**Hand-over after the visit to the solar installers**

They fit solar systems in houses and want a home battery to sell with them: a LiFePO4 pack in a cabinet on castors, which is rolled to its place and then fixed to the wall behind it. They expect to take 2,000 a year.

**Electrical**
- It feeds inverters that accept 40 to 60 V and draw up to 180 A continuously.
- At least 14 kWh when new.
- It protects its cells and reports to the inverter. Some houses put several packs on one inverter.
- A short circuit on the cables must be cleared inside the pack.
- One button on the pack switches it on and off, and must be reachable once the pack stands.

**Place**
- Dry utility rooms and hallways, so no fan noise. IP20.
- At most 550 mm wide and 1,000 mm high, with both sides free. Nothing may stand more than 400 mm out from the wall.
- Owners see the front every day: plain, with no screws or sockets.

**Getting it there**
- At most 150 kg.
- It must not tip on a ramp of 1 in 8, whichever way the wheels point.
- Four people carry it over steps. Any one hold may see 650 N.
- Once fixed, it must stand a person's push of 200 N at its top edge.

**What it connects to**
- Two 70 mm² cables that come along the wall, with lugs for M10 (10.5 mm hole).
- An earth lead with an M6 lug.
- Data leads with 8P8C plugs, CAN on pins 4 and 5. One comes in and one goes on to the next pack.
- M8 wall anchors.

Only someone with tools may be able to open it.

---

## What the inverter and the house ask

A LiFePO4 cell works between about 2.6 and 3.65 V. Sixteen in series give 41.6 to 58.4 V. Fifteen would run down to 39.0 V and seventeen up to 62 V, both outside the inverter's window.

At 51.2 V nominal, 14 kWh needs 273 Ah. Cells of 280 Ah give 14.3 kWh, with almost no margin. The same case is sold with 314 Ah: 51.2 × 314 = 16.1 kWh.

I rate the pack at 200 A, and size links and bars for 2.5 A/mm² or less.

Mechanical cases:
- 650 N on one handle
- 200 N at the top edge, once anchored
- a free stand on 1 in 8, which is 7.1°
- the swelling of the cells, which turns out to be the largest force

## Sixteen cells in a slim cabinet

A cell measures 173.9 × 71.7 × 204.6 mm. With pads and insulation it takes 76.4 mm of stack.

| Choice | Option | Verdict |
|---|---|---|
| Cell layout | One column of 16 | 16 × 76.4 = 1,222 mm, over the height limit |
| | One row of eight, two tiers | 8 × 76.4 = 611 mm, over the width limit |
| | **Two columns of eight, lying flat, posts forward** | 612 mm high; every post is reached from the front |
| Clamping | Rigid plates | 2% swelling is 8 × 1.4 = 11 mm a column, with nothing to give |
| | **Foam pads and a plate with a hard stop** | Known squeeze, and room to swell |
| Terminals | On a flat back, 50 mm from the wall | A capped stud stands out 38.5 mm; no room for a hand |
| | **In a step at the top of the back** | 103 mm between panel and wall |
| Wheels | Four swivels | No track, and a narrower base when all trail inward |
| | **Two fixed, two braked swivels** | Keeps its track |
| Switch | Contactor | Clicks, and its coil draws power all day |
| | **MOSFETs** | Silent and without an arc, but about 20 W to shed (estimate) |

The front is 480 × 820 mm and its top edge stands at 885 mm. The cabinet is 260 mm deep.

## Holding cells that swell

Each cell has a 3 mm foam pad on both faces. The pressure plate squeezes them to 2.1 mm, or 30%, where the foam gives 90 kPa: 168 × 199 mm × 0.09 = 3.0 kN a column. I estimate 6 kN once the cells have swollen by 2%, so 12 kN on the plate.

The force runs in a closed loop: plate, twelve M6 bolts, three tapped bars, four bay walls, deck. The cabinet's skin does not have to carry it. The plate stops on the bars, so no torque setting decides the squeeze.

Sixteen pads a column give 16 × 0.9 = 14.4 mm of travel. M6 × 30 bolts reach the threads from the start: 30 − 5 − 14.4 = 10.6 mm. The rear three bolts lie under the step, so a socket reaches them through 16 mm holes, plugged afterwards.

## 200 A from post to stud

The cells alternate in polarity. Because the inner posts of the two columns are also 76.4 mm apart, one link serves all fifteen places. It is 40 × 2 mm: 200 / 80 = 2.5 A/mm². The main bars are 30 × 3 mm, 2.2 A/mm². Sections at the holes are smaller, but there the current is already passing into the joint.

The positive bar runs to a 250 A strip fuse and on to the plus terminal. The switch sits in the negative line on the management board, above the cells. I estimate the string's fault current at 11 kA; the fuse breaks 20 kA.

Air enters slots low in the back and leaves high in the sides. I estimate 210 W lost at 200 A, of which 160 W in the cells. A full discharge lasts 314 / 200 = 1.57 h, so they warm by 160 × 5,650 s / (86 kg × 1,000 J/kgK) = 10.5 K.

## Rolling, lifting, standing

The deck's flanges stand on two 6 mm stiffeners, and the castors bolt into these. The pack rolls sideways, so its long base lies along the push.

The worst tipping line is at the back, with the rear swivel turned inward. It runs from 98 mm at the fixed wheel to 75 mm at the swivel, 86 mm in the middle. With the centre of gravity about 8 mm behind the middle and 420 mm up, it tips at atan(78 / 420) = 10.5°.

Two brackets on the step tie it to the wall, with anchors 786 mm above the floor. A push of 200 N at 885 mm gives 200 × 885 / 786 = 225 N at the anchors. When it comes at a corner, one bracket takes nearly all of it.

Four folding handles are recessed in the sides, screwed into angle ribs that keep their moment off the 1.5 mm sheet.

## A front without screws

The front hangs on two pins inside the body. Four M4 screws through each side hold it, behind its outline. The power button is in the right side.

## How 2,000 a year are made

At this volume sheet parts are cut by laser and folded, without dedicated tools. Only the links, at 30,000 a year, earn a progressive die.

| Pieces | Material | Process and what it asks |
|---|---|---|
| Shell, back, front and its brackets, top cover, ribs, rails, bay walls, tray, connector panel | Steel DC01, 1.5 and 2 mm | Laser, fold, powder coat; threads masked |
| Deck, pressure plate, wall brackets | Mild steel S235, 4 and 5 mm | Laser, fold; the rails' and the shield's threads tapped |
| Stiffeners, wall bars | Mild steel S235 | Sawn stock, drilled, tapped |
| Front's rim | Mild steel S235 | Flat bar bent to a hoop; one radius |
| Series links | Copper ETP, tinned | Stamped; rounded corners |
| Main bars, fuse bar | Copper ETP, tinned | Laser; the three folded bars are epoxy coated, contact faces masked |
| Board bars | Copper ETP, tinned | Sawn, tapped |
| Terminal posts | Brass C360 | Turned from hexagon bar; thread relief |
| Terminal bodies, fuse holder | PA6-GF30 V0 | Moulded; 1° draft |
| Terminal caps | TPE | Moulded |
| Separators, liners | G10 laminate | Routed |
| Swell pads | Foam | Die cut |
| Terminal shield, cable guard, thermal pad | PC V0; silicone | Die cut; shield and guard folded cold, 2 mm inside radius |
| Management, sensing and port boards | FR4 | Etched, placed, reflowed |
| Heat sink | Aluminium 6063-T6 | Extruded, sawn, drilled |

Bought: cells, castors, handles, fuse, button, thermistors, clinch parts, screws, warning tags (still to be drawn).

## Order of assembly

1. Weld body and front; coat them.
2. Bolt on castors and handles.
3. Stick in the liners; stack separators, pads and cells through the open front.
4. Draw down the pressure plate; plug the holes; fit rails and sensing boards.
5. Fit tray, management board, heat sink, connector panel and button.
6. Set studs, links and bars; the fuse goes in last.
7. Plug in the looms and test.
8. Screw the terminal shield to the bay; fit top and front; tie the warning tag to the handles. Wall brackets, lugs, caps and cable guard follow on site.

## Check against the brief

The model that follows still lacks the contactor and the warning tag called for below, which hold up its release.

| Target | Verdict |
|---|---|
| 40 to 60 V | Met: 41.6 to 58.4 V |
| 14 kWh | Met: 16.1 kWh |
| 180 A continuous | Links and bars sized for 200 A; temperatures to be tested, first on the board, whose copper runs at about 5 A/mm² |
| Protects cells, reports, several packs | Missed for an overcharge through shorted MOSFETs, until the contactor below is in. Every cell's voltage and four temperatures sensed; two data sockets and an address switch; to be tested |
| Short circuit cleared | 20 kA fuse against about 11 kA; to be tested |
| Button within reach | Met: right side, 770 mm up |
| No fan | Met |
| IP20 | To be tested with the finger |
| 550 × 1,000 mm | Met: 480 × 885 mm |
| 400 mm from the wall | Met: 337 mm, with the front brake pedal out |
| Plain front | Met |
| 150 kg | Met: 135 kg |
| Ramp of 1 in 8 | Met: tips at about 10° |
| 650 N a hold | Handle rated 80 kg (785 N); the body's side to be tested |
| 200 N at the top | Brackets hold: 225 × 26 / 41.1 mm³ = 142 MPa at the screw hole with the whole pull on one, and S235 yields at 235; the step's 1.5 mm sheet to be tested |
| Cables, earth, data, anchors | Met: M10 and M6 studs, two 8P8C sockets, slots for M8; CAN on pins 4 and 5 to be tested |
| Opened with tools only | Met: socket screws. The caps on the cable studs pull off by hand, so a rigid guard over both, screwed on through the connector panel, locks them in. Its ends stay open, 66 × 39 mm for a 17 mm cable |

Trade-offs I accept, the first two only with the changes named:
- Before it is anchored, 135 × 9.81 × 78 / 885 = 117 N at the top tips it. Anchoring is not optional. Until it is done, a fitter must keep hold of the pack, and a tag on its handles must say so. That tag isn't in the model yet, and has to be added before release.
- There is no breaker. The fuse alone clears what the MOSFETs cannot. It won't stop an overcharge through shorted MOSFETs, so a latching contactor must go in series, closed in normal use and tripped by a second, separate watch on every cell's voltage; its breaking capacity, heat and room have to be worked out.
- The string stays live inside. Service starts by removing the bottom cross link, which leaves two halves of 25.6 V. Either can still burn a fitter who drops a spanner, and a shield on the front would leave with it. So the terminal shield, 1 mm of polycarbonate, is screwed to the bay. It is open only at that link, with a window of 120 × 60 mm. Changing links or cells takes the shield off too, and asks for insulated tools.
- To change a low cell, those above it must come out.
- The front brake pedal stands 27 mm proud of the front.

design.py (build123d, millimetres) builds the pieces and their assembly, and ends with product, the parts list, where each made piece names the folder of its shop programs. Its other words: bodies: what moves as one, the first standing still; joins: how the copies of a body hold; joints: a tree, each at 0 in the pose drawn; holds_by: the pair that keeps a setting, or hand, or load; rolls: how it runs on the floor; order: each copy with the way it comes from, and how far; show: about six seconds of the product at work; along: threaded on before the wire is fixed; yearly: how many are made in a year; spec: the ratings, loads, sizes and flows of such a product; harnesses: wires and cables with their ends, holds and runs, cut to length. Part 1 of 2:

FILE: design.py
"""LiFePO4 home battery on castors: 16 cells of 314 Ah in series, 51.2 V, 16 kWh, 200 A."""
from math import degrees, radians, tan

from build123d import *


# Front
WIDTH, HEIGHT, CORNER = 480, 820, 24
DEPTH = 260
SHEET, FRAME = 1.5, 2  # steel for body and front, and for the inner frame
RIM_W, RIM_T, RIM_GAP = 12, 3, 0.5
CLEAR = {3: 3.4, 4: 4.5, 6: 6.6, 8: 9}  # clearance hole by thread
COVER_HOLE = 5  # for M4 screws whose threads lie across bends and welds
CLINCH = {4: (5.4, 7.9, 2), 6: (8.7, 11, 4)}  # clinch nut: hole, body, height
STANDOFF = {3: 4.2, 4: 7.1}  # clinch standoff: hole
HEX = {4: 7, 6: 10, 8: 13, 10: 16}  # across flats
CONICAL = {8: (18, 8.4, 2), 10: (23, 10.5, 2.5)}  # conical washer DIN 6796, pressed flat: outside, bore, thickness
SLOT = {4: 7, 6: 9.6, 8: 13}  # length of a slot that takes up the frame's tolerance, by thread

# Castors: fixed on the left, braked swivels on the right
CASTOR_D, CASTOR_W, CASTOR_H, CASTOR_OFF = 50, 30, 70, 23  # wheel, tread, height, trail
CASTOR_PL, CASTOR_PW, CASTOR_PT, CASTOR_HX, CASTOR_HY, CASTOR_HOLE = 72, 60, 2.5, 60, 48, 6.2  # plate and its holes
CASTOR_HUB, CASTOR_AXLE, CASTOR_T, CASTOR_RACE, CASTOR_RH = 32, 8, 2.5, 40, 8  # fork and ball race
CASTOR_X = 145
CASTOR_Y = (-85, 98)
SWIVEL = (90, 0)
AXLE_Z = CASTOR_D / 2 - CASTOR_H
PEDAL_PIN = (-33, 0, -14.5)

# Body
INSET = 5  # keeps body and screw heads behind the front's outline
BODY_W, BODY_H, BODY_R = WIDTH - 2 * INSET, HEIGHT - 2 * INSET, CORNER - INSET
MID_Z, TOP_Z, FLOOR_Z = CASTOR_H + BODY_H / 2, CASTOR_H + BODY_H, CASTOR_H + SHEET
FRONT_Y, BACK_Y, SIDE_X = SHEET - DEPTH / 2, DEPTH / 2, BODY_W / 2
STEP_Y, STEP_Z = 75, 758  # the step in the back that takes the cables
OPENING_X, LID_W, LID_LIP, LID_BEAM = 190, 430, 10, 20
LID_Y = FRONT_Y + RIM_W + 0.5
LID_SCREWS = [(x, y) for x in (-202, 202) for y in (-98, -22, 54)]
BRACKET_L, BRACKET_FOOT, BRACKET_LEG, BRACKET_LEAD, BRACKET_PLAY = 760, 18, 32, (2.5, 8), 0.3
HOOK_PIN, HOOK_AT, HOOK_DROP = (4, 8), (16, 366), 1.5  # the front hangs on two pins, just forward of the line of its screws
COVER_SCREW_Y, COVER_SCREW_Z = FRONT_Y + 22, (-345, -115, 115, 345)
HANDLE_PLATE, HANDLE_DISH, HANDLE_DEEP, HANDLE_HOLES = (170, 104), (130, 80), 16, (152, 80)
BAIL_W, BAIL_REACH, BAIL_D, GRIP_D, GRIP_L = 108, 60, 8, 16, 84
BAIL_PIVOT = (0, HANDLE_DISH[1] / 2 - SHEET - BAIL_D / 2, -6)  # raised, the bail stops against the top of its dish
HANDLE_Y, HANDLE_MID, HANDLE_PITCH = 5, 430, 400
HANDLE_Z = (HANDLE_MID - HANDLE_PITCH / 2, HANDLE_MID + HANDLE_PITCH / 2)
SIDE_RIB_L, SIDE_RIB = 510, [(-10, 0), (12, 0), (12, 20)]  # an angle about the line of the handles' screws
SIDE_RIB_NUTS = [z - HANDLE_MID + k * HANDLE_HOLES[1] / 2 for z in HANDLE_Z for k in (-1, 1)]
VENT_L, VENT_W, VENT_PITCH = 40, 3, 9
STIFFENER = (370, 60, 6)
EARTH_AT, EARTH_L = (165, 105, STEP_Z), 20
STAY_X, STAY_Y, STAY_W, STAY_T, STAY_H = 222, (92, 114), 22, 4, 45  # wall brackets against tipping, on the step
STAY_GAP, ANCHOR_Z = 50, 28  # they leave this gap to the wall for air and cables; an M8 anchor in each
ACCESS_D = 16  # the rear pressure bolts and their socket pass through the step

# Cell stack. The bay is a prismatic bay 280.
CELL_L, CELL_T, CELL_H, POLE_PITCH, POLE_D, POLE_H, POLE_THREAD = 173.9, 71.7, 204.6, 123, 16, 2.6, 6
POLE_STUD_L, POLE_STUD_IN = 20, POLE_THREAD - 0.5  # the studs are set with threadlocker, and their nuts tightened to 4 N m
ROWS, LINER, BAY_PLAY, SEPARATOR_OVER = 8, 0.5, 1.5, 0.7
PAD, PAD_FITTED = 3, 2.1  # a pad on each face: 3 kN when new, 6 kN when the cells have swollen by 2%, and the posts stay in place
PITCH = CELL_T + LINER + 2 * PAD_FITTED
INNER_X, COLUMN_X, OUTER_X = (PITCH / 2 + k * POLE_PITCH / 2 for k in range(3))  # one link spans rows or columns
WALL_W, WALL_FRONT = 12, -80  # two walls stand toe to toe in the middle, and the cells are set against these
WALL_X, WALL_D = WALL_W + CELL_L + 2 * LINER + BAY_PLAY, BACK_Y - SHEET - WALL_FRONT
WALL_Y = WALL_FRONT + WALL_D / 2
WALL_BAR, WALL_BAR_PROUD = (20, WALL_D - 10, 6), 3
WALL_BAR_X = [k * (WALL_X + WALL_W) for k in (-1, 0, 1)]
DECK_T, PRESS_T, DECK_H, DECK_W = 4, 5, 24, 2 * (WALL_X + 2 * WALL_W)
DECK_Z = FLOOR_Z + STIFFENER[2] + DECK_H
STACK_H = ROWS * PITCH + LINER
STACK_Z, STACK_TOP = DECK_Z + STACK_H / 2, DECK_Z + STACK_H
ROW_Z = [STACK_Z + (row - (ROWS - 1) / 2) * PITCH for row in range(ROWS)]
RIB_W, RIB_H = 70, 15
BAY_BACK = BACK_Y - SHEET - RIB_H
BAY_D = CELL_H + 2 * LINER + BAY_PLAY
BAY_X, BAY_Y, BAY_FRONT = (WALL_W + WALL_X) / 2, BAY_BACK - BAY_D / 2, BAY_BACK - BAY_D
POLE_Y = BAY_BACK - LINER - CELL_H - POLE_H
PRESS_BOLT_Y = [BAY_Y + y for y in (-75, -25, 25, 80)]
RAIL_W, RAIL_H, RAIL_SCREW_X, RAIL_SCREW_Z, VENT_WINDOW = 64, 11, 18, 16, (28, 30)
RAIL_SCREWS = [(x, z - STACK_Z) for x in (-RAIL_SCREW_X, RAIL_SCREW_X) for z in (DECK_Z - RAIL_SCREW_Z, STACK_TOP + RAIL_SCREW_Z)]
RAIL_THREADS = [(side * COLUMN_X + i * RAIL_SCREW_X, -BAY_D / 2, RAIL_SCREW_Z) for side in (-1, 1) for i in (-1, 1)]
PC_R = 2  # inside radius of cold-folded polycarbonate
SHIELD_T, SHIELD_X, SHIELD_LIP, SHIELD_Z, SHIELD_WINDOW = 1, 195, 211, (76, 855), (120, 60)  # it stays on the bay when the front comes off
SHIELD_D, SHIELD_SCREW_X = BAY_FRONT - FRONT_Y - 0.5, (-204, 204)
SHIELD_THREADS = [(x, -BAY_D / 2, RAIL_SCREW_Z) for x in SHIELD_SCREW_X]
SHIELD_SCREWS = [(x, z) for x in SHIELD_SCREW_X for z in (DECK_Z - RAIL_SCREW_Z, STACK_TOP + RAIL_SCREW_Z)]
LINK_W, LINK_T, LINK_END, LINK_R, HUMP_W, HUMP_H, HUMP_ANGLE = 40, 2, 13, 3, 18, 6, 45
BAR_W, BAR_T, BAR_END = 30, 3, 14
CRANK = [(0, -BAR_END), (0, 20), (-12, 32)]  # from the post outward, clear of the pressure plate

# Boards
BOARD_T, BMS_T, BOARD_LIFT, BOARD_HOLE = 1.6, 2, 10, 3.2
SENSE_W, SENSE_ENDS = 54, (-318, 342)
TAP_Y = [(node - ROWS / 2) * PITCH for node in range(ROWS + 1)]  # a tap on each bridge between the vents
SENSE_HOLES = [(12 * side, TAP_Y[node]) for node, side in ((0, 1), (2, -1), (4, 1), (6, -1), (8, 1), (8, -1))]
TAP_RISE, NTC_NODES, NTC_DROP, NTC_SIZE = 9, (3, 7), 12, (10, 4, 3)
PILLAR_H, TRAY_X, TRAY_Y = 25, (-195, 135), (-86, 42)
TRAY_Z = STACK_TOP + PILLAR_H
PILLARS = [(x, y) for x in (-165, -35, 105) for y in (-65, 25)]
BMS_X, BMS_Y, BMS_Z = (-190, 130), (-88, 40), TRAY_Z + BOARD_LIFT
BLOCK, BLOCK_Y = (150, 16, 10), (-60, 25)  # copper bars on the board: current enters and leaves at opposite corners
BLOCK_TOP, BLOCK_SCREW_X = BMS_Z + BMS_T + BLOCK[2], (-45, 45)
BLOCK_SCREWS = [(x - COLUMN_X, y) for y in BLOCK_Y for x in BLOCK_SCREW_X]
SINK_L, SINK_W, SINK_H, SINK_BASE, FIN, FIN_R, FINS, SINK_HOLES, SINK_LIFT = 178, 44, 26, 4, 1.6, 0.6, 6, 166, 5
SINK_Y = sum(BLOCK_Y) / 2
SINK_SCREWS = [(side * SINK_HOLES / 2 - COLUMN_X, SINK_Y) for side in (-1, 1)]
GAP_PAD, REST_D, REST_PITCH = (134, 34, 3.5), 20, 45  # the pad is pressed 0.8 onto the MOSFETs, against rests under the board
BMS_SCREWS = [(-124, -81), (124, -81), (124, 33), (78, 33), (-182, 33), (-15, -56)]
BMS_PLUGS = {"J1": (-COLUMN_X, -80), "J2": (COLUMN_X, -80), "J3": (102, 33), "J4": (60, 33), "J5": (28, 33)}  # columns, ports, button, supply
SENSE_NETS = [f"T{node}" for node in range(ROWS + 1)] + ["NTC1", "NTC2", "GND"]
PORT_NETS = ["+5V", "GND", "TX", "RX", "A0", "A1", "A2", "A3", "RUN", "ALARM"]
BUTTON_NETS = ["FEED", "ON", "+12V", "LAMP"]
LEAD_Y, LOOP_Z = BAY_FRONT - 18, BMS_Z + 36  # the leads pass before the rails, the looms over the board

# Connector panel
PANEL_W, PANEL_H, PANEL_LAP, PANEL_Y, PANEL_Z = 436, 108, 16, STEP_Y + FRAME, 815
PANEL_SCREWS = [(x, z) for x in (-210, 0, 210) for z in (-46, 46)]
FUSE_PITCH, FUSE_T = 61, 1.5  # strip holder 61, M8
FUSE_X = INNER_X - FUSE_PITCH / 2
FUSE_STUDS = (INNER_X, INNER_X - FUSE_PITCH)
PLASTIC, DRAFT, ROOT_R, HOLDER_H, HOLDER_HOLES, NUT_H = 3, 1, 0.8, 17, 24, 8
SEAT_Y = STEP_Y - HOLDER_H - NUT_H  # the bars lie in this plane on fuse studs and posts
TERMINAL_X = (-85, -OUTER_X)  # plus, minus
BOSS_D, BOSS_OUT, BOSS_IN, TERMINAL_HOLES = 30, 9, 18, 48
POST_D, POST_HEX, POST_OUT, POST_IN, POST_THREAD = 20, 22, BOSS_OUT + 1, PANEL_Y - SEAT_Y, 14
STUD_D, STUD_L, RELIEF_D, RELIEF_W = 10, 26, 7.7, 3  # stud M10, tightened to 10 N m
CAP_T, CAP_R, CAP_INSIDE = 2, BOSS_D / 2 + ROOT_R, POST_OUT + STUD_L + 0.5 - PLASTIC
CAP_GRIP, CAP_SOCKET = 0.3, 9  # a closed socket squeezes the stud's end
HOOD_L, CABLE_D, PALM_ROOM, CAP_RIB_X = 60, 17, 5.5, 12.5  # for a lug M10 on 70 mm2 cable
GUARD_T, GUARD_W, GUARD_L, GUARD_LIP = 2, 66, 184, 160  # the guard over both caps: sheet, inside width, length, length of its lips
GUARD_X, GUARD_H = sum(TERMINAL_X) / 2, PLASTIC + CAP_INSIDE + CAP_T + 1
GUARD_SCREWS = [(GUARD_X + x, z) for x in (-60, 60) for z in (-46, 46)]
BUTTON_Z, BUTTON_D, BUTTON_TAB, BUTTON_L = 770, 19, 4.75, 37  # in the right side, under the vents
BUTTON_TABS = [(0, 0), (-BUTTON_TAB, 0), (0, BUTTON_TAB), (0, -BUTTON_TAB), (BUTTON_TAB, 0)]  # common, make, lamp plus and minus, break
PORT_X, PORT_SIZE, PORT_HOLES, PORT_LIFT, PORT_PLUG = 153, (90, 56), (80, 46), 14, (16, 19)
JACK_X, DIP_X, LED_X, LED_Y, PORT_ROW = (-23, -2), 18, 32, (-5, 5), 10  # sockets, switch and lamps lie PORT_ROW above the middle
PIPE_D, PIPE_L = 4, 7  # light pipes bring the lamps out to the panel's face

UP = (Align.CENTER, Align.CENTER, Align.MIN)
DOWN = (Align.CENTER, Align.CENTER, Align.MAX)
SIDES = (-1, 1)


def folded(points, t, r=None):
    """Section of a folded sheet: the metal lies left of the line through the points; r is the inside radius."""
    corners = [Vector(p) for p in points]
    with BuildSketch() as section:
        with BuildLine():
            Polyline(corners)
            offset(amount=t, side=Side.LEFT, kind=Kind.INTERSECTION)
        make_face()
        for a, b, c in zip(corners, corners[1:], corners[2:]):
            outside = (b - a).cross(c - b).Z > 0
            near, far = section.vertices().sort_by_distance(b)[:2]
            for vertex, more in ((near, outside), (far, not outside)):
                fillet(section.vertices().sort_by_distance(vertex)[0], (r or t) + t * more)
    return section.sketch


def channel(width, height, t):
    return folded([(-width / 2, height), (-width / 2, 0), (width / 2, 0), (width / 2, height)], t)


def grid(size):
    return [(i * size[0] / 2, j * size[1] / 2) for i in SIDES for j in SIDES]


def make_flat(width, height, t, corner):
    with BuildPart() as flat:
        with BuildSketch():
            RectangleRounded(width, height, corner)
        extrude(amount=t)
    return flat.part


# ---- Cabinet

def make_front_cover():
    return make_flat(WIDTH, HEIGHT, SHEET, CORNER)


def make_cover_rim():
    with BuildPart() as rim:
        with BuildSketch():
            RectangleRounded(WIDTH, HEIGHT, CORNER)
            offset(amount=-RIM_T, mode=Mode.SUBTRACT)
            with Locations((0, -HEIGHT / 2)):  # the hoop's butt, underneath
                Rectangle(RIM_GAP, 4 * RIM_T, mode=Mode.SUBTRACT)
        extrude(amount=RIM_W / 2, both=True)
    return rim.part


def make_cover_bracket():
    """The leg lies against the shell's side; its turned-in tip spreads a side that stands too narrow."""
    with BuildPart() as bracket:
        with BuildSketch():
            add(folded([(-BRACKET_FOOT, 0), (0, 0), (0, BRACKET_LEG), (-BRACKET_LEAD[0], BRACKET_LEG + BRACKET_LEAD[1])], SHEET))
        extrude(amount=BRACKET_L / 2, both=True)
        with Locations(Plane.YZ), Locations([(COVER_SCREW_Y - FRONT_Y, z) for z in COVER_SCREW_Z]):
            Hole(CLINCH[4][0] / 2)
        with BuildSketch(Plane.YZ):  # a hook at each end: its nose rides up the pin, and drops behind it
            with Locations(HOOK_AT), Locations((0, HOOK_PIN[0] / 2)):
                Polygon((-2.5, -10), (30, -10), (30, 20), (12, 20), (12, 3), (4, -HOOK_DROP), (2.5, -HOOK_DROP), (2.5, 0), (-2.5, 0), align=None)
            mirror(about=Plane.XZ)
        extrude(amount=BRACKET_FOOT, both=True, mode=Mode.SUBTRACT)
    return bracket.part


def make_shell():
    x, z = SIDE_X, BODY_H / 2
    with BuildPart() as shell:
        with BuildSketch(Plane.XZ.offset(-BACK_Y)):
            add(folded([(-OPENING_X, z), (-x, z), (-x, -z), (x, -z), (x, z), (OPENING_X, z)], SHEET, BODY_R - SHEET))
        extrude(amount=BACK_Y - FRONT_Y)
        with BuildSketch(Plane.YZ):
            with Locations((STEP_Y, STEP_Z - MID_Z)):
                RectangleRounded(DEPTH, DEPTH, SHEET, align=Align.MIN)
            with Locations([(HANDLE_Y, height - MID_Z) for height in HANDLE_Z]):
                RectangleRounded(HANDLE_DISH[0] + 1, HANDLE_DISH[1] + 1, 8)
                with GridLocations(*HANDLE_HOLES, 2, 2):
                    Circle(CLEAR[6] / 2 + 0.2)
            with Locations((SINK_Y, PANEL_Z - MID_Z)), GridLocations(VENT_PITCH, 0, 12, 1):  # air and vent gas leave here
                SlotOverall(VENT_L, VENT_W, rotation=90)
            with Locations([(COVER_SCREW_Y, height) for height in COVER_SCREW_Z]):
                Circle(COVER_HOLE / 2)
        extrude(amount=BODY_W, both=True, mode=Mode.SUBTRACT)
        with Locations([sideways(side, side * x, FRONT_Y + HOOK_AT[0], HOOK_AT[1]) for side in SIDES]):
            Hole(HOOK_PIN[0] / 2, SHEET)
        with Locations(sideways(1, x, SINK_Y, BUTTON_Z - MID_Z)):
            Hole(BUTTON_D / 2 + 0.1, SHEET)
        with Locations(Plane.XY.offset(z)), Locations(LID_SCREWS):
            Hole(CLINCH[4][0] / 2, SHEET)
        with Locations([(side * CASTOR_X, y, -z) for side in SIDES for y in CASTOR_Y]), GridLocations(CASTOR_HX, CASTOR_HY, 2, 2):
            Hole(CLEAR[6] / 2 + 0.2, SHEET)
    return shell.part


def make_back_panel():
    step = STEP_Z - MID_Z
    with BuildPart() as back:
        with BuildSketch(Plane.YZ):
            add(folded([(BACK_Y, -BODY_H / 2), (BACK_Y, step), (STEP_Y, step), (STEP_Y, BODY_H / 2)], SHEET))
        extrude(amount=SIDE_X, both=True)
        with BuildSketch(Plane.XZ):
            RectangleRounded(BODY_W - 2 * SHEET, BODY_H - 2 * SHEET, BODY_R - SHEET)
            Rectangle(2 * OPENING_X - 2, BODY_H / 2, align=(Align.CENTER, Align.MIN))  # the top cover rests on this edge
            with Locations((0, PANEL_Z - MID_Z)):
                RectangleRounded(PANEL_W - 2 * PANEL_LAP, PANEL_H - 2 * PANEL_LAP, 4, mode=Mode.SUBTRACT)
                with Locations(PANEL_SCREWS + GUARD_SCREWS):
                    Circle(CLINCH[4][0] / 2, mode=Mode.SUBTRACT)
            with Locations([(side * x, ROW_Z[0] - MID_Z) for side in SIDES for x in (INNER_X, OUTER_X)]), GridLocations(VENT_PITCH, 0, 5, 1):
                SlotOverall(VENT_L, VENT_W, rotation=90, mode=Mode.SUBTRACT)  # air enters behind the cells
        extrude(amount=DEPTH, both=True, mode=Mode.INTERSECT)
        with Locations(EARTH_AT), Locations((0, 0, -MID_Z)):
            Hole(6 / 2, SHEET)
        with Locations([(x, PRESS_BOLT_Y[-1], step) for x in WALL_BAR_X]):
            Hole(ACCESS_D / 2, SHEET)
        with Locations([(side * STAY_X, y, step) for side in SIDES for y in STAY_Y]):
            Hole(CLINCH[6][0] / 2, SHEET)
    return back.part


def make_top_cover():
    end = STEP_Y + 2 * SHEET
    with BuildPart() as lid:
        with BuildSketch(Plane.YZ):
            add(folded([(end, SHEET - LID_LIP), (end, SHEET), (LID_Y, SHEET), (LID_Y, SHEET - LID_BEAM)], SHEET))
        extrude(amount=LID_W / 2, both=True)
        with Locations([(side * LID_W / 2, LID_Y) for side in SIDES]):  # the front lip drops into the shell's opening
            Box(LID_W - 2 * OPENING_X + 2, 6 * SHEET, 3 * LID_BEAM, mode=Mode.SUBTRACT)
        with Locations(LID_SCREWS):
            Hole(COVER_HOLE / 2)
    return lid.part


def make_side_rib():
    """It carries the handles' nuts, and takes the raised bails' moment off the thin side."""
    with BuildPart() as rib:
        with BuildSketch():
            add(folded(SIDE_RIB, SHEET))
        extrude(amount=SIDE_RIB_L / 2, both=True)
        with Locations([rear(0, SHEET, z) for z in SIDE_RIB_NUTS]):
            Hole(CLINCH[6][0] / 2)
    return rib.part


def make_wall_bracket():
    wall = BACK_Y + STAY_GAP
    with BuildPart() as bracket:
        with BuildSketch(Plane.YZ):
            add(folded([(STAY_Y[0] - 10, 0), (wall, 0), (wall, STAY_H)], STAY_T))
        extrude(amount=STAY_W / 2, both=True)
        fillet(bracket.edges().filter_by(Axis.Y).group_by(Axis.Z)[-1] + bracket.edges().filter_by(Axis.Z).group_by(Axis.Y)[0], 4)
        with Locations([(0, y) for y in STAY_Y]):
            Hole(CLEAR[6] / 2)
        with BuildSketch(front(0, wall, ANCHOR_Z)):
            SlotOverall(SLOT[8], CLEAR[8], rotation=90)
        extrude(amount=STAY_T, mode=Mode.SUBTRACT)
    return bracket.part


def make_base_stiffener():
    with BuildPart() as stiffener:
        Box(*STIFFENER, align=UP)
        with GridLocations(2 * CASTOR_X, 0, 2, 1), GridLocations(CASTOR_HX, CASTOR_HY, 2, 2):
            Hole(6 / 2)  # M6
    return stiffener.part


# ---- Cell bay

def make_end_plate(t):
    """A channel across both columns, with the M4 threads for rails and shield in the flange at -y."""
    with BuildPart() as plate:
        with BuildSketch(Plane.YZ):
            add(channel(BAY_D, DECK_H, t))
        extrude(amount=DECK_W / 2, both=True)
        with Locations([front(*point) for point in RAIL_THREADS + SHIELD_THREADS]):
            Hole(4 / 2, t)
    return plate.part


def make_deck():
    return make_end_plate(DECK_T)


def make_pressure_plate():
    with BuildPart() as plate:
        add(make_end_plate(PRESS_T))
        with Locations([(x, y - BAY_Y) for x in WALL_BAR_X for y in PRESS_BOLT_Y]):
            Hole(CLEAR[6] / 2 + 0.2)
        with Locations((0, -BAY_Y)), Locations(PILLARS):
            Hole(STANDOFF[4] / 2)
    return plate.part


def make_bay_wall():
    """A channel open to +y; its web ties the pressure plate to the deck."""
    with BuildPart() as wall:
        with BuildSketch():
            add(channel(WALL_D, WALL_W, FRAME))
        extrude(amount=STACK_H - WALL_BAR_PROUD)
    return wall.part


def make_wall_bar():
    with BuildPart() as bar:
        Box(*WALL_BAR, align=DOWN)
        with Locations([(0, y - WALL_Y) for y in PRESS_BOLT_Y]):
            Hole(6 / 2)  # M6
    return bar.part


def make_back_rib():
    with BuildPart() as rib:
        with BuildSketch():
            add(channel(RIB_W, RIB_H, SHEET))
        extrude(amount=STACK_H / 2 - 15, both=True)
    return rib.part


def make_rail():
    with BuildPart() as rail:
        with BuildSketch(Plane.XZ):
            add(channel(RAIL_W, RAIL_H, SHEET))
        extrude(amount=STACK_H / 2 + RAIL_SCREW_Z + 7, both=True)
        with BuildSketch():
            add(vent_windows())
            with Locations(RAIL_SCREWS):
                SlotOverall(SLOT[4], CLEAR[4], rotation=90)
            with Locations(SENSE_HOLES):
                Circle(STANDOFF[3] / 2)
        extrude(amount=SHEET, mode=Mode.SUBTRACT)
    return rail.part


def vent_windows():
    with BuildSketch() as windows, GridLocations(0, PITCH, 1, ROWS):
        RectangleRounded(*VENT_WINDOW, 5)
    return windows.sketch


def make_rail_liner():
    with BuildPart() as liner:
        with BuildSketch():
            RectangleRounded(RAIL_W + 6, STACK_H + 4, 2)
            add(vent_windows(), mode=Mode.SUBTRACT)
        extrude(amount=LINER)
    return liner.part


def make_side_liner():
    return make_flat(STACK_H - 0.2, CELL_H, LINER, 2)


def make_back_liner():
    return make_flat(CELL_L, STACK_H - 0.2, LINER, 2)


def make_separator():
    return make_flat(CELL_L + SEPARATOR_OVER, CELL_H + SEPARATOR_OVER, LINER, 2)


def make_swell_pad():
    """Microcellular polyurethane, 90 kPa at 30%. As cut; the pressure plate squeezes it to PAD_FITTED."""
    return make_flat(CELL_L - 6, CELL_H - 6, PAD, 5)


def make_terminal_shield():
    """A hat over posts, leads and bars, drawn at its height in the cabinet; its window bares the bottom cross link alone."""
    with BuildPart() as shield:
        with BuildSketch(Plane.XY.offset(SHIELD_Z[0])):
            add(folded([(-SHIELD_LIP, -SHIELD_T), (-SHIELD_X, -SHIELD_T), (-SHIELD_X, -SHIELD_D),
                        (SHIELD_X, -SHIELD_D), (SHIELD_X, -SHIELD_T), (SHIELD_LIP, -SHIELD_T)], SHIELD_T, PC_R))
        extrude(amount=SHIELD_Z[1] - SHIELD_Z[0])
        with BuildSketch(Plane.XZ):
            with Locations(SHIELD_SCREWS):
                SlotOverall(SLOT[4], CLEAR[4], rotation=90)
            with Locations((0, ROW_Z[0])):
                RectangleRounded(*SHIELD_WINDOW, 5)
        extrude(amount=DEPTH, mode=Mode.SUBTRACT)
    return shield.part


# ---- Conductors

def make_series_link():
    end, crest = PITCH / 2 + LINK_END, HUMP_W / 2
    foot = crest + HUMP_H / tan(radians(HUMP_ANGLE))
    with BuildPart() as link:
        with BuildSketch(Plane.XZ):  # the hump gives as the cells swell
            add(folded([(-end, 0), (-foot, 0), (-crest, HUMP_H), (crest, HUMP_H), (foot, 0), (end, 0)], LINK_T))
        extrude(amount=LINK_W / 2, both=True)
        fillet(link.edges().filter_by(Axis.Z), LINK_R)
        with BuildSketch(), GridLocations(PITCH, 0, 2, 1):
            SlotOverall(SLOT[6], CLEAR[6])
        extrude(amount=LINK_T, mode=Mode.SUBTRACT)
    return link.part


def make_main_bar(points, *slots):
    """A bar folded along points (y, z), with slots (place, thread): across the bar on a cell's M6 stud, along it elsewhere."""
    with BuildPart() as bar:
        with BuildSketch(Plane.YZ):
            add(folded(points, BAR_T))
        extrude(amount=BAR_W / 2, both=True)
        for place, d in slots:
            with BuildSketch(place):
                SlotOverall(SLOT[d], CLEAR[d], rotation=0 if d == 6 else 90)
            extrude(amount=BAR_T, mode=Mode.SUBTRACT)
    return bar.part


def make_negative_bar():
    """From the first cell's post to the board."""
    y, z = BLOCK_Y[0] - POLE_Y, BLOCK_TOP - ROW_Z[-1]
    return make_main_bar([*CRANK, (CRANK[-1][0], z), (y + BAR_END, z)], (front(0, 0, 0), 6), (Pos(0, y, z), 8))


def make_output_bar():
    """From the board to the minus terminal."""
    y, z = SEAT_Y - BLOCK_Y[1], PANEL_Z - BLOCK_TOP
    return make_main_bar([(-BAR_END, 0), (y, 0), (y, z + BAR_END)], (Pos(), 8), (front(0, y, z), 8))


def make_positive_bar():
    """From the last cell's post over the board to the fuse."""
    y, z = SEAT_Y - POLE_Y, PANEL_Z - ROW_Z[-1]
    bridge = z - 30
    return make_main_bar([*CRANK, (CRANK[-1][0], bridge), (y, bridge), (y, z + BAR_END)], (front(0, 0, 0), 6), (front(0, y, z), 8))


def make_fuse_bar():
    """From the fuse to the plus terminal."""
    span = FUSE_STUDS[1] - TERMINAL_X[0]
    with BuildPart() as bar:
        add(make_flat(span + 2 * BAR_END, BAR_W, BAR_T, 3))
        with GridLocations(span, 0, 2, 1):
            Hole(CLEAR[8] / 2)
    return bar.part


def make_board_bar():
    """Screwed to the board over its solder paste, and reflowed with it; the screws take the bolt's torque."""
    with BuildPart() as bar:
        Box(*BLOCK, align=UP)
        with Locations((POLE_PITCH / 2, 0)):
            Hole(8 / 2)  # M8
        with Locations([(x, 0) for x in BLOCK_SCREW_X]):
            Hole(4 / 2)  # M4
    return bar.part


# ---- Electronics

def make_board(xs, ys, t, holes):
    """A plate between xs and ys, with holes (places, diameter)."""
    with BuildPart() as board:
        with BuildSketch(), Locations((xs[0], ys[0])):
            RectangleRounded(xs[1] - xs[0], ys[1] - ys[0], 3, align=Align.MIN)
        extrude(amount=t)
        for places, d in holes:
            with Locations(places):
                Hole(d / 2)
    return board.part


def make_sense_board():
    with BuildPart() as board:
        add(make_board((-SENSE_W / 2, SENSE_W / 2), SENSE_ENDS, BOARD_T, [(SENSE_HOLES, BOARD_HOLE)]))
        extrude(vent_windows(), amount=BOARD_T, mode=Mode.SUBTRACT)
    return board.part


def make_bms_board():
    return make_board(BMS_X, BMS_Y, BMS_T, [(BMS_SCREWS + SINK_SCREWS, BOARD_HOLE), (BLOCK_SCREWS, CLEAR[4])])


def make_port_board():
    return make_board(*[(-size / 2, size / 2) for size in PORT_SIZE], BOARD_T, [(grid(PORT_HOLES), BOARD_HOLE)])


def make_tray():
    return make_board(TRAY_X, TRAY_Y, FRAME, [(PILLARS, CLEAR[4]), (BMS_SCREWS + SINK_SCREWS, STANDOFF[3])])


def make_heat_sink():
    with BuildPart() as sink:
        with BuildSketch(Plane.YZ) as profile:
            Rectangle(SINK_W, SINK_BASE, align=(Align.CENTER, Align.MIN))
            with GridLocations((SINK_W - FIN) / (FINS - 1), 0, FINS, 1):
                Rectangle(FIN, SINK_H, align=(Align.CENTER, Align.MIN))
            fillet(profile.vertices(), FIN_R)
        extrude(amount=SINK_L / 2, both=True)
        with GridLocations(SINK_HOLES, 0, 2, 1):
            Hole(CLEAR[3] / 2)
    return sink.part


def make_thermal_pad():
    return make_flat(*GAP_PAD, 2)


def make_connector_panel():
    """Seen from inside the cabinet."""
    with BuildPart() as panel:
        add(make_flat(PANEL_W, PANEL_H, FRAME, 6))
        with BuildSketch():
            with Locations(PANEL_SCREWS + GUARD_SCREWS + [(FUSE_X, side * HOLDER_HOLES / 2) for side in SIDES]):
                Circle(CLEAR[4] / 2)
            with Locations([(x, 0) for x in TERMINAL_X]):
                Circle(BOSS_D / 2 + ROOT_R + 0.2)
                with GridLocations(0, TERMINAL_HOLES, 1, 2):
                    Circle(CLINCH[4][0] / 2)
            with Locations((PORT_X, 0)), GridLocations(*PORT_HOLES, 2, 2):
                Circle(STANDOFF[3] / 2)
            with Locations((PORT_X, PORT_ROW)):
                with Locations([(x, 0) for x in JACK_X]):  # 8P8C sockets
                    RectangleRounded(17.5, 18, 0.5)
                with Locations((DIP_X, 0)):  # switch for address and bus termination
                    RectangleRounded(11, 16.5, 0.5)
                with Locations([(LED_X, y) for y in LED_Y]):
                    Circle(PIPE_D / 2)
        extrude(amount=FRAME, mode=Mode.SUBTRACT)
    return panel.part


def make_terminal_post():
    with BuildPart() as post:
        with Locations((0, 0, POST_OUT + RELIEF_W)):
            Cylinder(STUD_D / 2, STUD_L - RELIEF_W, align=UP)
            Cylinder(RELIEF_D / 2, RELIEF_W, align=DOWN)
        chamfer(post.edges().sort_by(Axis.Z)[-1], 1)
        with Locations((0, 0, -POST_IN)):
            Cylinder(POST_D / 2, POST_IN + POST_OUT, align=UP)
        with BuildSketch(Plane.XY.offset(PLASTIC - BOSS_IN)):  # the hexagon takes the nut's torque
            RegularPolygon(POST_HEX / 2, 6, major_radius=False)
        extrude(amount=BOSS_IN + BOSS_OUT - 2 * PLASTIC)
        with Locations((0, 0, -POST_IN)):
            Hole(8 / 2, POST_THREAD)  # M8
            Hole(6.8 / 2, POST_THREAD + 4)
    return post.part


def make_terminal_body():
    with BuildPart() as body:
        add(make_flat(40, TERMINAL_HOLES + 14, PLASTIC, 8))
        for reach in (BOSS_OUT, -BOSS_IN):
            with BuildSketch():
                Circle(BOSS_D / 2)
            extrude(amount=reach, taper=DRAFT)
        fillet(body.edges().filter_by(lambda edge: edge.is_closed).filter_by_position(Axis.Z, -1, PLASTIC + 1), ROOT_R)
        add(make_terminal_post(), mode=Mode.SUBTRACT)
        Hole(POST_D / 2)
        with GridLocations(0, TERMINAL_HOLES, 1, 2):
            Hole(CLEAR[4] / 2)
    return body.part


def cap_form(wall):
    """The room round stud and lug, grown by a wall; the hood over the lug points to -x."""
    with BuildPart() as form:
        with BuildSketch():
            Circle(CAP_R + wall)
            Rectangle(HOOD_L + wall, 2 * (CAP_R + wall), align=(Align.MAX, Align.CENTER))
            fillet(vertices().group_by(Axis.X)[0], 4 + wall)
        extrude(amount=CAP_INSIDE + wall, taper=DRAFT)
        fillet(form.edges().group_by(Axis.Z)[-1], 2 + wall)
    return form.part


def cap_hollow():
    """The cap's inside and the cable's mouth. A rib comes down to the lug's palm, and keeps a finger in the mouth off the stud."""
    seat = POST_OUT - PLASTIC
    with BuildPart() as hollow:
        add(cap_form(0))
        with BuildSketch(Plane.XY.offset(seat + PALM_ROOM)), Locations((-CAP_RIB_X, 0)):
            Rectangle(0.75 * CAP_T, 2 * CAP_R, align=(Align.MAX, Align.CENTER))
        extrude(amount=CAP_INSIDE, taper=-DRAFT, mode=Mode.SUBTRACT)
        for radius, taper, mode in ((STUD_D / 2 + CAP_T, -DRAFT, Mode.SUBTRACT), (STUD_D / 2 - CAP_GRIP, DRAFT / 2, Mode.ADD)):
            with BuildSketch(Plane.XY.offset(CAP_INSIDE - CAP_SOCKET)):
                Circle(radius)
            extrude(amount=CAP_SOCKET, taper=taper, mode=mode)
        with BuildSketch(Plane.YZ.offset(-HOOD_L)):
            Trapezoid(CABLE_D + 1, seat + CABLE_D, 90 - DRAFT, align=(Align.CENTER, Align.MIN))
            fillet(vertices().group_by(Axis.Y)[-1], CABLE_D / 2 - 0.5)
        extrude(amount=2 * CAP_T, both=True)
    return hollow.part


def make_terminal_cap():
    with BuildPart() as cap:
        add(cap_form(CAP_T))
        add(cap_hollow(), mode=Mode.SUBTRACT)
    return cap.part


def make_cable_guard():
    """A hat over both caps, so that only a tool frees them; the cables leave at its open ends."""
    half, lip = GUARD_W / 2, PANEL_H / 2 - 1
    with BuildPart() as guard:
        with BuildSketch(Plane.YZ):
            add(folded([(-lip, 0), (-half, 0), (-half, GUARD_H), (half, GUARD_H), (half, 0), (lip, 0)], GUARD_T, PC_R))
        extrude(amount=GUARD_L / 2, both=True)
        with GridLocations(GUARD_L, PANEL_H, 2, 2):  # room for the panel's own screws
            Box(GUARD_L - GUARD_LIP, PANEL_H - GUARD_W + 6, 6 * GUARD_T, mode=Mode.SUBTRACT)
        with Locations([(x - GUARD_X, z) for x, z in GUARD_SCREWS]):
            Hole(CLEAR[4] / 2)
    return guard.part


def holder_pockets():
    """They keep the studs' heads from turning, and off the panel."""
    with BuildPart() as pockets:
        with BuildSketch(), GridLocations(FUSE_PITCH, 0, 2, 1):
            RegularPolygon(HEX[8] / 2 + 0.35, 6, major_radius=False)
        extrude(amount=HOLDER_H - PLASTIC, taper=DRAFT)
    return pockets.part


def make_fuse_holder():
    with BuildPart() as holder:
        add(make_flat(FUSE_PITCH + 28, HOLDER_HOLES + 14, PLASTIC, 6))
        with BuildSketch(Plane.XY.offset(PLASTIC)):  # rib
            Rectangle(FUSE_PITCH, 2.4)
        extrude(amount=8, taper=DRAFT)
        with BuildSketch(Plane.XY.offset(PLASTIC)), GridLocations(FUSE_PITCH, 0, 2, 1):
            Circle(10.5)
        extrude(amount=HOLDER_H - PLASTIC, taper=DRAFT)
        fillet(holder.faces().filter_by(Axis.Z).sort_by(Axis.Z)[1].inner_wires()[0].edges(), ROOT_R)
        add(holder_pockets(), mode=Mode.SUBTRACT)
        with GridLocations(FUSE_PITCH, 0, 2, 1):
            Hole(8.3 / 2)
        with GridLocations(0, HOLDER_HOLES, 1, 2):
            Hole(CLEAR[4] / 2)
    return holder.part


# ---- Bought parts

def hexagon(across, height):
    with BuildPart() as prism:
        with BuildSketch():
            RegularPolygon(across / 2, 6, major_radius=False)
        extrude(amount=height)
    return prism.part


def make_cell():
    with BuildPart() as cell:
        Box(CELL_L, CELL_T, CELL_H, align=UP)
        with Locations((0, 0, CELL_H)):
            Box(27, 28, 1, align=DOWN, mode=Mode.SUBTRACT)  # vent
            with GridLocations(POLE_PITCH, 0, 2, 1):
                Cylinder(POLE_D / 2, POLE_H, align=UP)
                with Locations((0, 0, POLE_H)):
                    Hole(6 / 2, POLE_THREAD)  # M6
    return cell.part


def make_fixed_castor():
    with BuildPart() as castor:
        with Locations((0, 0, -CASTOR_PT)):
            add(make_flat(CASTOR_PL, CASTOR_PW, CASTOR_PT, 5))
        with GridLocations(CASTOR_HX, CASTOR_HY, 2, 2):
            Hole(CASTOR_HOLE / 2)
        for face in (Plane.XZ, Plane.XZ.rotated((0, 0, 180))):
            with BuildSketch(face.offset(CASTOR_HUB / 2)) as leg:
                Polygon((-21, -CASTOR_PT), (-13, AXLE_Z - 10), (13, AXLE_Z - 10), (21, -CASTOR_PT), align=None)
                fillet(leg.vertices().group_by(Axis.Y)[0], 12)
            extrude(amount=CASTOR_T)
            outside = face.offset(CASTOR_HUB / 2 + CASTOR_T)
            with BuildSketch(outside), Locations((0, AXLE_Z / 2 + 2)):  # pressed rib
                RectangleRounded(20, 35, 6)
            extrude(amount=CASTOR_T, taper=45)
            with Locations(outside), Locations((0, AXLE_Z)):  # the axle's head and nut
                add(hexagon(HEX[CASTOR_AXLE], 5))
        with Locations(front(0, 0, AXLE_Z)):
            Cylinder(CASTOR_AXLE / 2, CASTOR_HUB)
    return castor.part


def make_castor_plate():
    with BuildPart() as plate:
        with Locations((0, 0, -CASTOR_PT / 2)):
            Box(CASTOR_PL, CASTOR_PW, CASTOR_PT)
        fillet(plate.edges().filter_by(Axis.Z), 2.5 * CASTOR_PT)
        with GridLocations(CASTOR_HX, CASTOR_HY, 2, 2):
            Hole(CASTOR_HOLE / 2)
        with Locations((0, 0, -CASTOR_PT)):  # upper ball race
            Cone(0.36 * CASTOR_RACE, 0.46 * CASTOR_RACE, 0.45 * CASTOR_RH, rotation=(180, 0, 0), align=(Align.CENTER, Align.CENTER, Align.MIN))
        floor = CASTOR_PT + CASTOR_RH + CASTOR_T
        Cylinder(CASTOR_AXLE / 2 + 1, floor + 0.2, align=DOWN)  # king pin, riveted under the fork
        with Locations((0, 0, -floor - 0.2)):
            Cone(0.8 * CASTOR_AXLE + 1, 0.6 * CASTOR_AXLE, 0.3 * CASTOR_AXLE, rotation=(180, 0, 0), align=(Align.CENTER, Align.CENTER, Align.MIN))
        Cylinder(0.8 * CASTOR_AXLE, CASTOR_PT, mode=Mode.SUBTRACT)  # the pin's head lies sunk in the plate
    return plate.part


def make_castor_fork():
    top, axle = -CASTOR_PT - CASTOR_RH, CASTOR_D / 2 - CASTOR_H
    with BuildPart() as fork:
        with BuildSketch(Plane.YZ):  # bent sheet: a crown and two legs
            with Locations((0, top - CASTOR_H)):
                RectangleRounded(CASTOR_HUB + 2 * CASTOR_T, 2 * CASTOR_H, 2.5 * CASTOR_T)
                RectangleRounded(CASTOR_HUB, 2 * CASTOR_H - 2 * CASTOR_T, 1.5 * CASTOR_T, mode=Mode.SUBTRACT)
        extrude(amount=2 * CASTOR_D, both=True)
        with BuildSketch(Plane.XZ):  # outline from the side
            with Locations((-CASTOR_OFF, axle)):
                Circle(1.3 * CASTOR_AXLE)
            with Locations((0, top - CASTOR_RH / 2)):
                Rectangle(CASTOR_RACE, CASTOR_RH)
            with Locations((-CASTOR_OFF - 0.2 * CASTOR_D, axle + 0.49 * CASTOR_D + 6)):
                Circle(5)
            make_hull()
        extrude(amount=CASTOR_D, both=True, mode=Mode.INTERSECT)
        with Locations((-CASTOR_RACE / 2 - CASTOR_D, 0, top)):  # the crown is open above the pedal
            Box(2 * CASTOR_D, CASTOR_HUB, 6 * CASTOR_T, mode=Mode.SUBTRACT)
        with Locations((0, 0, top)):  # lower ball race
            Cone(CASTOR_RACE / 2, 0.46 * CASTOR_RACE, 0.5 * CASTOR_RH, align=(Align.CENTER, Align.CENTER, Align.MIN))
        with Locations((0, 0, top)):
            Cylinder(CASTOR_AXLE / 2 + 1.1, 3 * CASTOR_RH, mode=Mode.SUBTRACT)
        with Locations(Location((-CASTOR_OFF, 0, axle), (90, 0, 0))):
            Cylinder(CASTOR_AXLE / 2, CASTOR_HUB + 2 * CASTOR_T + 1.6 * CASTOR_AXLE)
        for side in (-1, 1):  # bolt head and nut
            with BuildSketch(Plane((-CASTOR_OFF, side * (CASTOR_HUB / 2 + CASTOR_T), axle), (1, 0, 0), (0, side, 0))):
                RegularPolygon(0.8 * CASTOR_AXLE, 6, major_radius=False)
            extrude(amount=0.65 * CASTOR_AXLE)
        with Locations(Location((-CASTOR_OFF - 0.2 * CASTOR_D, 0, axle + 0.49 * CASTOR_D + 6), (90, 0, 0))):
            Cylinder(2.5, CASTOR_HUB + 2 * CASTOR_T + 0.8)  # the pedal's rivet
    return fork.part


def make_castor_wheel():
    with BuildPart() as wheel:
        with Locations(Location((-CASTOR_OFF, 0, CASTOR_D / 2 - CASTOR_H), (90, 0, 0))):
            Cylinder(CASTOR_D / 2, CASTOR_W)
        fillet(wheel.edges().filter_by(GeomType.CIRCLE), 0.16 * CASTOR_W)
        for side in (-1, 1):
            with Locations(Location((-CASTOR_OFF, side * CASTOR_W / 2, CASTOR_D / 2 - CASTOR_H), (90, 0, 0))):
                Cylinder(0.38 * CASTOR_D, 0.06 * CASTOR_W, mode=Mode.SUBTRACT)  # the rim lies in from the tread
                Cylinder(0.33 * CASTOR_D, 0.6 * CASTOR_W, mode=Mode.SUBTRACT)
        with Locations(Location((-CASTOR_OFF, 0, CASTOR_D / 2 - CASTOR_H), (90, 0, 0))):
            Cylinder(0.9 * CASTOR_AXLE + 2, CASTOR_HUB - 0.4)
            Cylinder(CASTOR_AXLE / 2 + 0.1, 2 * CASTOR_HUB, mode=Mode.SUBTRACT)
    return wheel.part


def make_castor_pedal():
    x, z = -CASTOR_OFF - 0.2 * CASTOR_D, 0.99 * CASTOR_D - CASTOR_H + 6  # its rivet in the fork
    tip = -CASTOR_OFF - CASTOR_D / 2 - 22.7
    with BuildPart() as pedal:
        with BuildSketch(Plane.XZ):
            with Locations((x, z)):
                Circle(4)
            with Locations((x - 0.18 * CASTOR_D, z - 2)):
                Circle(1.3)
            make_hull()
        extrude(amount=CASTOR_HUB / 2 - 0.4, both=True)
        with BuildSketch(Plane.XZ):  # tread plate for the foot
            with Locations((x - 0.18 * CASTOR_D, z - 2), (tip, z - 0.1 * CASTOR_D)):
                Circle(1.3)
            make_hull()
        extrude(amount=CASTOR_HUB / 2 - 0.4, both=True)
        with Locations(Location((x, 0, z), (90, 0, 0))):
            Cylinder(2.6, 2 * CASTOR_HUB, mode=Mode.SUBTRACT)
    return pedal.part


def make_handle():
    """The dish of a recessed handle, with the knuckle that holds the bail and its return spring."""
    with BuildPart() as dish:
        add(make_flat(*HANDLE_PLATE, SHEET, 8))
        with Locations((0, 0, -HANDLE_DEEP)):
            add(make_flat(*HANDLE_DISH, HANDLE_DEEP, 8))
        with Locations((0, 0, SHEET - HANDLE_DEEP)):
            add(make_flat(HANDLE_DISH[0] - 2 * SHEET, HANDLE_DISH[1] - 2 * SHEET, HANDLE_DEEP, 8 - SHEET), mode=Mode.SUBTRACT)
        with Locations((0, HANDLE_DISH[1] / 2, SHEET)):
            Box(GRIP_L, BAIL_D + 2 * SHEET, HANDLE_DEEP, align=(Align.CENTER, Align.MAX, Align.MAX))
        with Locations(sideways(1, *BAIL_PIVOT)):
            Cylinder(BAIL_D / 2 + 0.1, GRIP_L, mode=Mode.SUBTRACT)
        with GridLocations(*HANDLE_HOLES, 2, 2):
            Hole(CLEAR[6] / 2)
    return dish.part


def make_handle_bail():
    with BuildPart() as bail:
        with BuildSketch(mode=Mode.PRIVATE) as loop:
            RectangleRounded(BAIL_W, BAIL_REACH, 10, align=(Align.CENTER, Align.MAX))
        with BuildSketch(Plane.YZ):
            Circle(BAIL_D / 2)
        sweep(path=loop.wire())
        with Locations(sideways(1, 0, -BAIL_REACH, 0)):
            Cylinder(GRIP_D / 2, GRIP_L)
    return bail.part


def make_hole_plug():
    shank = ACCESS_D / 2 - 0.05
    with BuildPart() as plug:
        with BuildSketch(Plane.XZ):  # head, and a barb behind the sheet
            Polygon((0, 0), (shank - 1.2, 0), (shank - 1.2, -9), (shank - 0.5, -9), (shank + 0.4, -3), (shank, -SHEET), (shank, 0), (10, 0), (10, 1.2), (0, 1.5), align=None)
        revolve()
        with Locations((0, 0, -1)), PolarLocations(shank, 6):
            Box(4, 1.8, 8, align=DOWN, mode=Mode.SUBTRACT)
    return plug.part


def make_light_pipe():
    with BuildPart() as pipe:
        Cylinder(PIPE_D / 2 + 0.4, 0.8, align=UP)
        fillet(pipe.edges().sort_by(Axis.Z)[-1], 0.6)
        Cylinder(PIPE_D / 2 - 0.1, PIPE_L, align=DOWN)
        Cylinder(PIPE_D / 2 + 0.1, FRAME, align=DOWN)
    return pipe.part


def make_button_body():
    with BuildPart() as body:
        Cylinder(11, 2, align=UP)
        chamfer(body.edges().sort_by(Axis.Z)[-1], 0.8)
        Cylinder(BUTTON_D / 2, 16, align=DOWN)
        Cylinder(BUTTON_D / 2 - 1, BUTTON_L - 7, align=DOWN)
        with Locations(BUTTON_TABS):
            Box(0.5, 2.8, BUTTON_L, align=DOWN)
        Hole(7.35, 3.1)
    return body.part


def make_button():
    with BuildPart() as button:
        with Locations((0, 0, -0.5)):
            Cylinder(7.25, 2.8, align=UP)
        fillet(button.edges().sort_by(Axis.Z)[-1], 0.25)
    return button.part


def make_button_nut():
    with BuildPart() as nut, Locations((0, 0, -FRAME - 3)):
        add(make_nut(BUTTON_D, 22, 3))
    return nut.part


def make_fuse():
    with BuildPart() as fuse:  # strip fuse 61
        add(make_flat(FUSE_PITCH + 20, 22, FUSE_T, 3))
        add(make_flat(34, 24, 11, 2))
        with GridLocations(FUSE_PITCH, 0, 2, 1):
            Hole(8.6 / 2)
    return fuse.part


def make_sleeve(outside, bore, height):
    with BuildPart() as sleeve:
        Cylinder(outside / 2, height, align=UP)
        Hole(bore / 2)
    return sleeve.part


def make_board_rest():
    with BuildPart() as rest:
        Cone(0.42 * REST_D, REST_D / 2, BOARD_LIFT - FRAME, align=DOWN)
    return rest.part


def make_clinch_nut(d):
    hole, body, height = CLINCH[d]
    with BuildPart() as nut:
        Cylinder(body / 2, height, align=UP)
        Cylinder(hole / 2, 0.9, align=DOWN)
        Hole(d / 2)
    return nut.part


def make_nut(d, across, height, flange=0):
    with BuildPart() as nut:
        add(hexagon(across, height))
        if flange:
            Cylinder(flange / 2, 0.15 * d, align=UP)
        Hole(d / 2)
    return nut.part


def make_bolt(d, length, head, washer=0):
    with BuildPart() as bolt:
        Cylinder(d / 2, length, align=DOWN)
        add(hexagon(HEX[d], head))
        if washer:
            Cylinder(washer / 2, d / 4, align=UP)
    return bolt.part


def make_screw(d, length, head_d, head_h, key=0):
    """Button head with a socket for the key, or pan head with a cross."""
    with BuildPart() as screw:
        Cylinder(head_d / 2, head_h, align=UP)
        fillet(screw.edges().sort_by(Axis.Z)[-1], head_d / 4)
        Cylinder(d / 2, length, align=DOWN)
        with BuildSketch(Plane.XY.offset(head_h)):
            if key:
                RegularPolygon(key / 2, 6, major_radius=False)
            else:
                Rectangle(d, 0.7)
                Rectangle(0.7, d)
        extrude(amount=-1.3, mode=Mode.SUBTRACT)
    return screw.part


def make_clinch_stud(d, length):
    with BuildPart() as stud:
        Cylinder(d / 2, length, align=UP)
        chamfer(stud.edges().sort_by(Axis.Z)[-1], d / 10)
    return stud.part


def make_post_stud():
    with BuildPart() as stud:
        Cylinder(6 / 2, POLE_STUD_L, align=DOWN)
        with Locations(down(0, 0, 0)):
            add(hexagon(3, 3.5), mode=Mode.SUBTRACT)
    return stud.part


# ---- Places: each turns a piece's z axis the way that it names

def front(x, y, z):
    return Location((x, y, z), (90, 0, 0))


def rear(x, y, z):
    return Location((x, y, z), (-90, 0, 0))


def down(x, y, z):
    return Location((x, y, z), (0, 180, 0))


def sideways(side, x, y, z):
    return Location((x, y, z), (0, 90 * side, 0))


FIXED = [Pos(-CASTOR_X, y, CASTOR_H) for y in CASTOR_Y]
FORKS = [Location((CASTOR_X, y, CASTOR_H), angle) for y, angle in zip(CASTOR_Y, SWIVEL)]
CELLS = [front(side * COLUMN_X, BAY_BACK - LINER, z) for z in ROW_Z for side in SIDES]
RAILS = [front(side * COLUMN_X, BAY_FRONT, STACK_Z) for side in SIDES]
WALLS = [(-WALL_X, -1), (-WALL_W, 1), (WALL_W, -1), (WALL_X, 1)]  # the face toward the cells, and the side that the flanges lie on
HANDLES = [Plane((side * SIDE_X, HANDLE_Y, z), (0, side, 0), (side, 0, 0)).location for side in SIDES for z in HANDLE_Z]
SIDE_RIBS = [Plane((side * (SIDE_X - SHEET), HANDLE_Y + k * HANDLE_HOLES[0] / 2, HANDLE_MID), (0, k, 0), (0, 0, side * k)).location for side in SIDES for k in SIDES]
STAY_SCREWS = [Pos(side * STAY_X, y, STEP_Z) for side in SIDES for y in STAY_Y]
COVER_SCREWS = [sideways(side, side * SIDE_X, COVER_SCREW_Y, MID_Z + z) for side in SIDES for z in COVER_SCREW_Z]
TERMINALS = [rear(x, PANEL_Y, PANEL_Z) for x in TERMINAL_X]
BUTTON = sideways(1, SIDE_X, SINK_Y, BUTTON_Z)
FUSE_SEATS = [front(x, SEAT_Y - BAR_T - FUSE_T, PANEL_Z) for x in FUSE_STUDS]
# The cells alternate in polarity: the string runs down the left column, across, and up the right one.
LINKS = [front(side * (OUTER_X if node % 2 else INNER_X), POLE_Y, STACK_Z + TAP_Y[node]) * Rot(Z=90) for side in SIDES for node in range(1, ROWS)]
LINKS += [front(0, POLE_Y, ROW_Z[0])]
POSTS = [(side, x, row) for side in SIDES for row in range(ROWS) for x in (INNER_X, OUTER_X)]
END_POST = (INNER_X, ROWS - 1)


def post_seat(side, x, row):
    """Where a post's nut bears on its link or main bar."""
    return side * x, POLE_Y - (BAR_T if (x, row) == END_POST else LINK_T), ROW_Z[row]


def column_nets(side):
    """What a sensing board's pins carry in the left or the right column."""
    return [f"C{ROWS + side * node}" for node in range(ROWS + 1)] + [f"NTC{side + 2}", f"NTC{side + 3}", "GND"]


def thermistor_seat(side, node):
    """On the crest of an outer link, which takes the heat of two cells' posts."""
    return side * OUTER_X, POLE_Y - HUMP_H - LINK_T, STACK_Z + TAP_Y[node]


if __name__ == "__main__":
    bracket, handle, stiffener, wall, rib = make_cover_bracket(), make_handle(), make_base_stiffener(), make_bay_wall(), make_back_rib()
    cell, separator, pad, link = make_cell(), make_separator(), make_swell_pad(), make_series_link()
    rail, rail_liner, side_liner, back_liner, sense = make_rail(), make_rail_liner(), make_side_liner(), make_back_liner(), make_sense_board()
    block, post, body, cap = make_board_bar(), make_terminal_post(), make_terminal_body(), make_terminal_cap()
    fixed, swivel, fork, pedal, wheel = make_fixed_castor(), make_castor_plate(), make_castor_fork(), make_castor_pedal(), make_castor_wheel()
    screw, board_screw, clinch, standoff = make_screw(4, 10, 7.6, 2.2, 2.5), make_screw(3, 6, 5.6, 2.4), make_clinch_nut(4), make_sleeve(STANDOFF[3], 3, BOARD_LIFT)
    wall_bar, handle_screw, handle_nut = make_wall_bar(), make_screw(6, 10, 10.5, 3.3, 4), make_clinch_nut(6)
    castor_bolt, press_bolt, bar_bolt = make_bolt(6, 10, 4), make_bolt(6, 30, 4), make_bolt(8, 12, 7.3, 18)
    side_rib, bail, stay, plug = make_side_rib(), make_handle_bail(), make_wall_bracket(), make_hole_plug()
    post_stud, post_nut = make_post_stud(), make_nut(6, HEX[6], 6.7, 14)
    assembly = Compound(children=[
        Pos(0, 0, MID_Z) * make_shell(),  # Shell-1
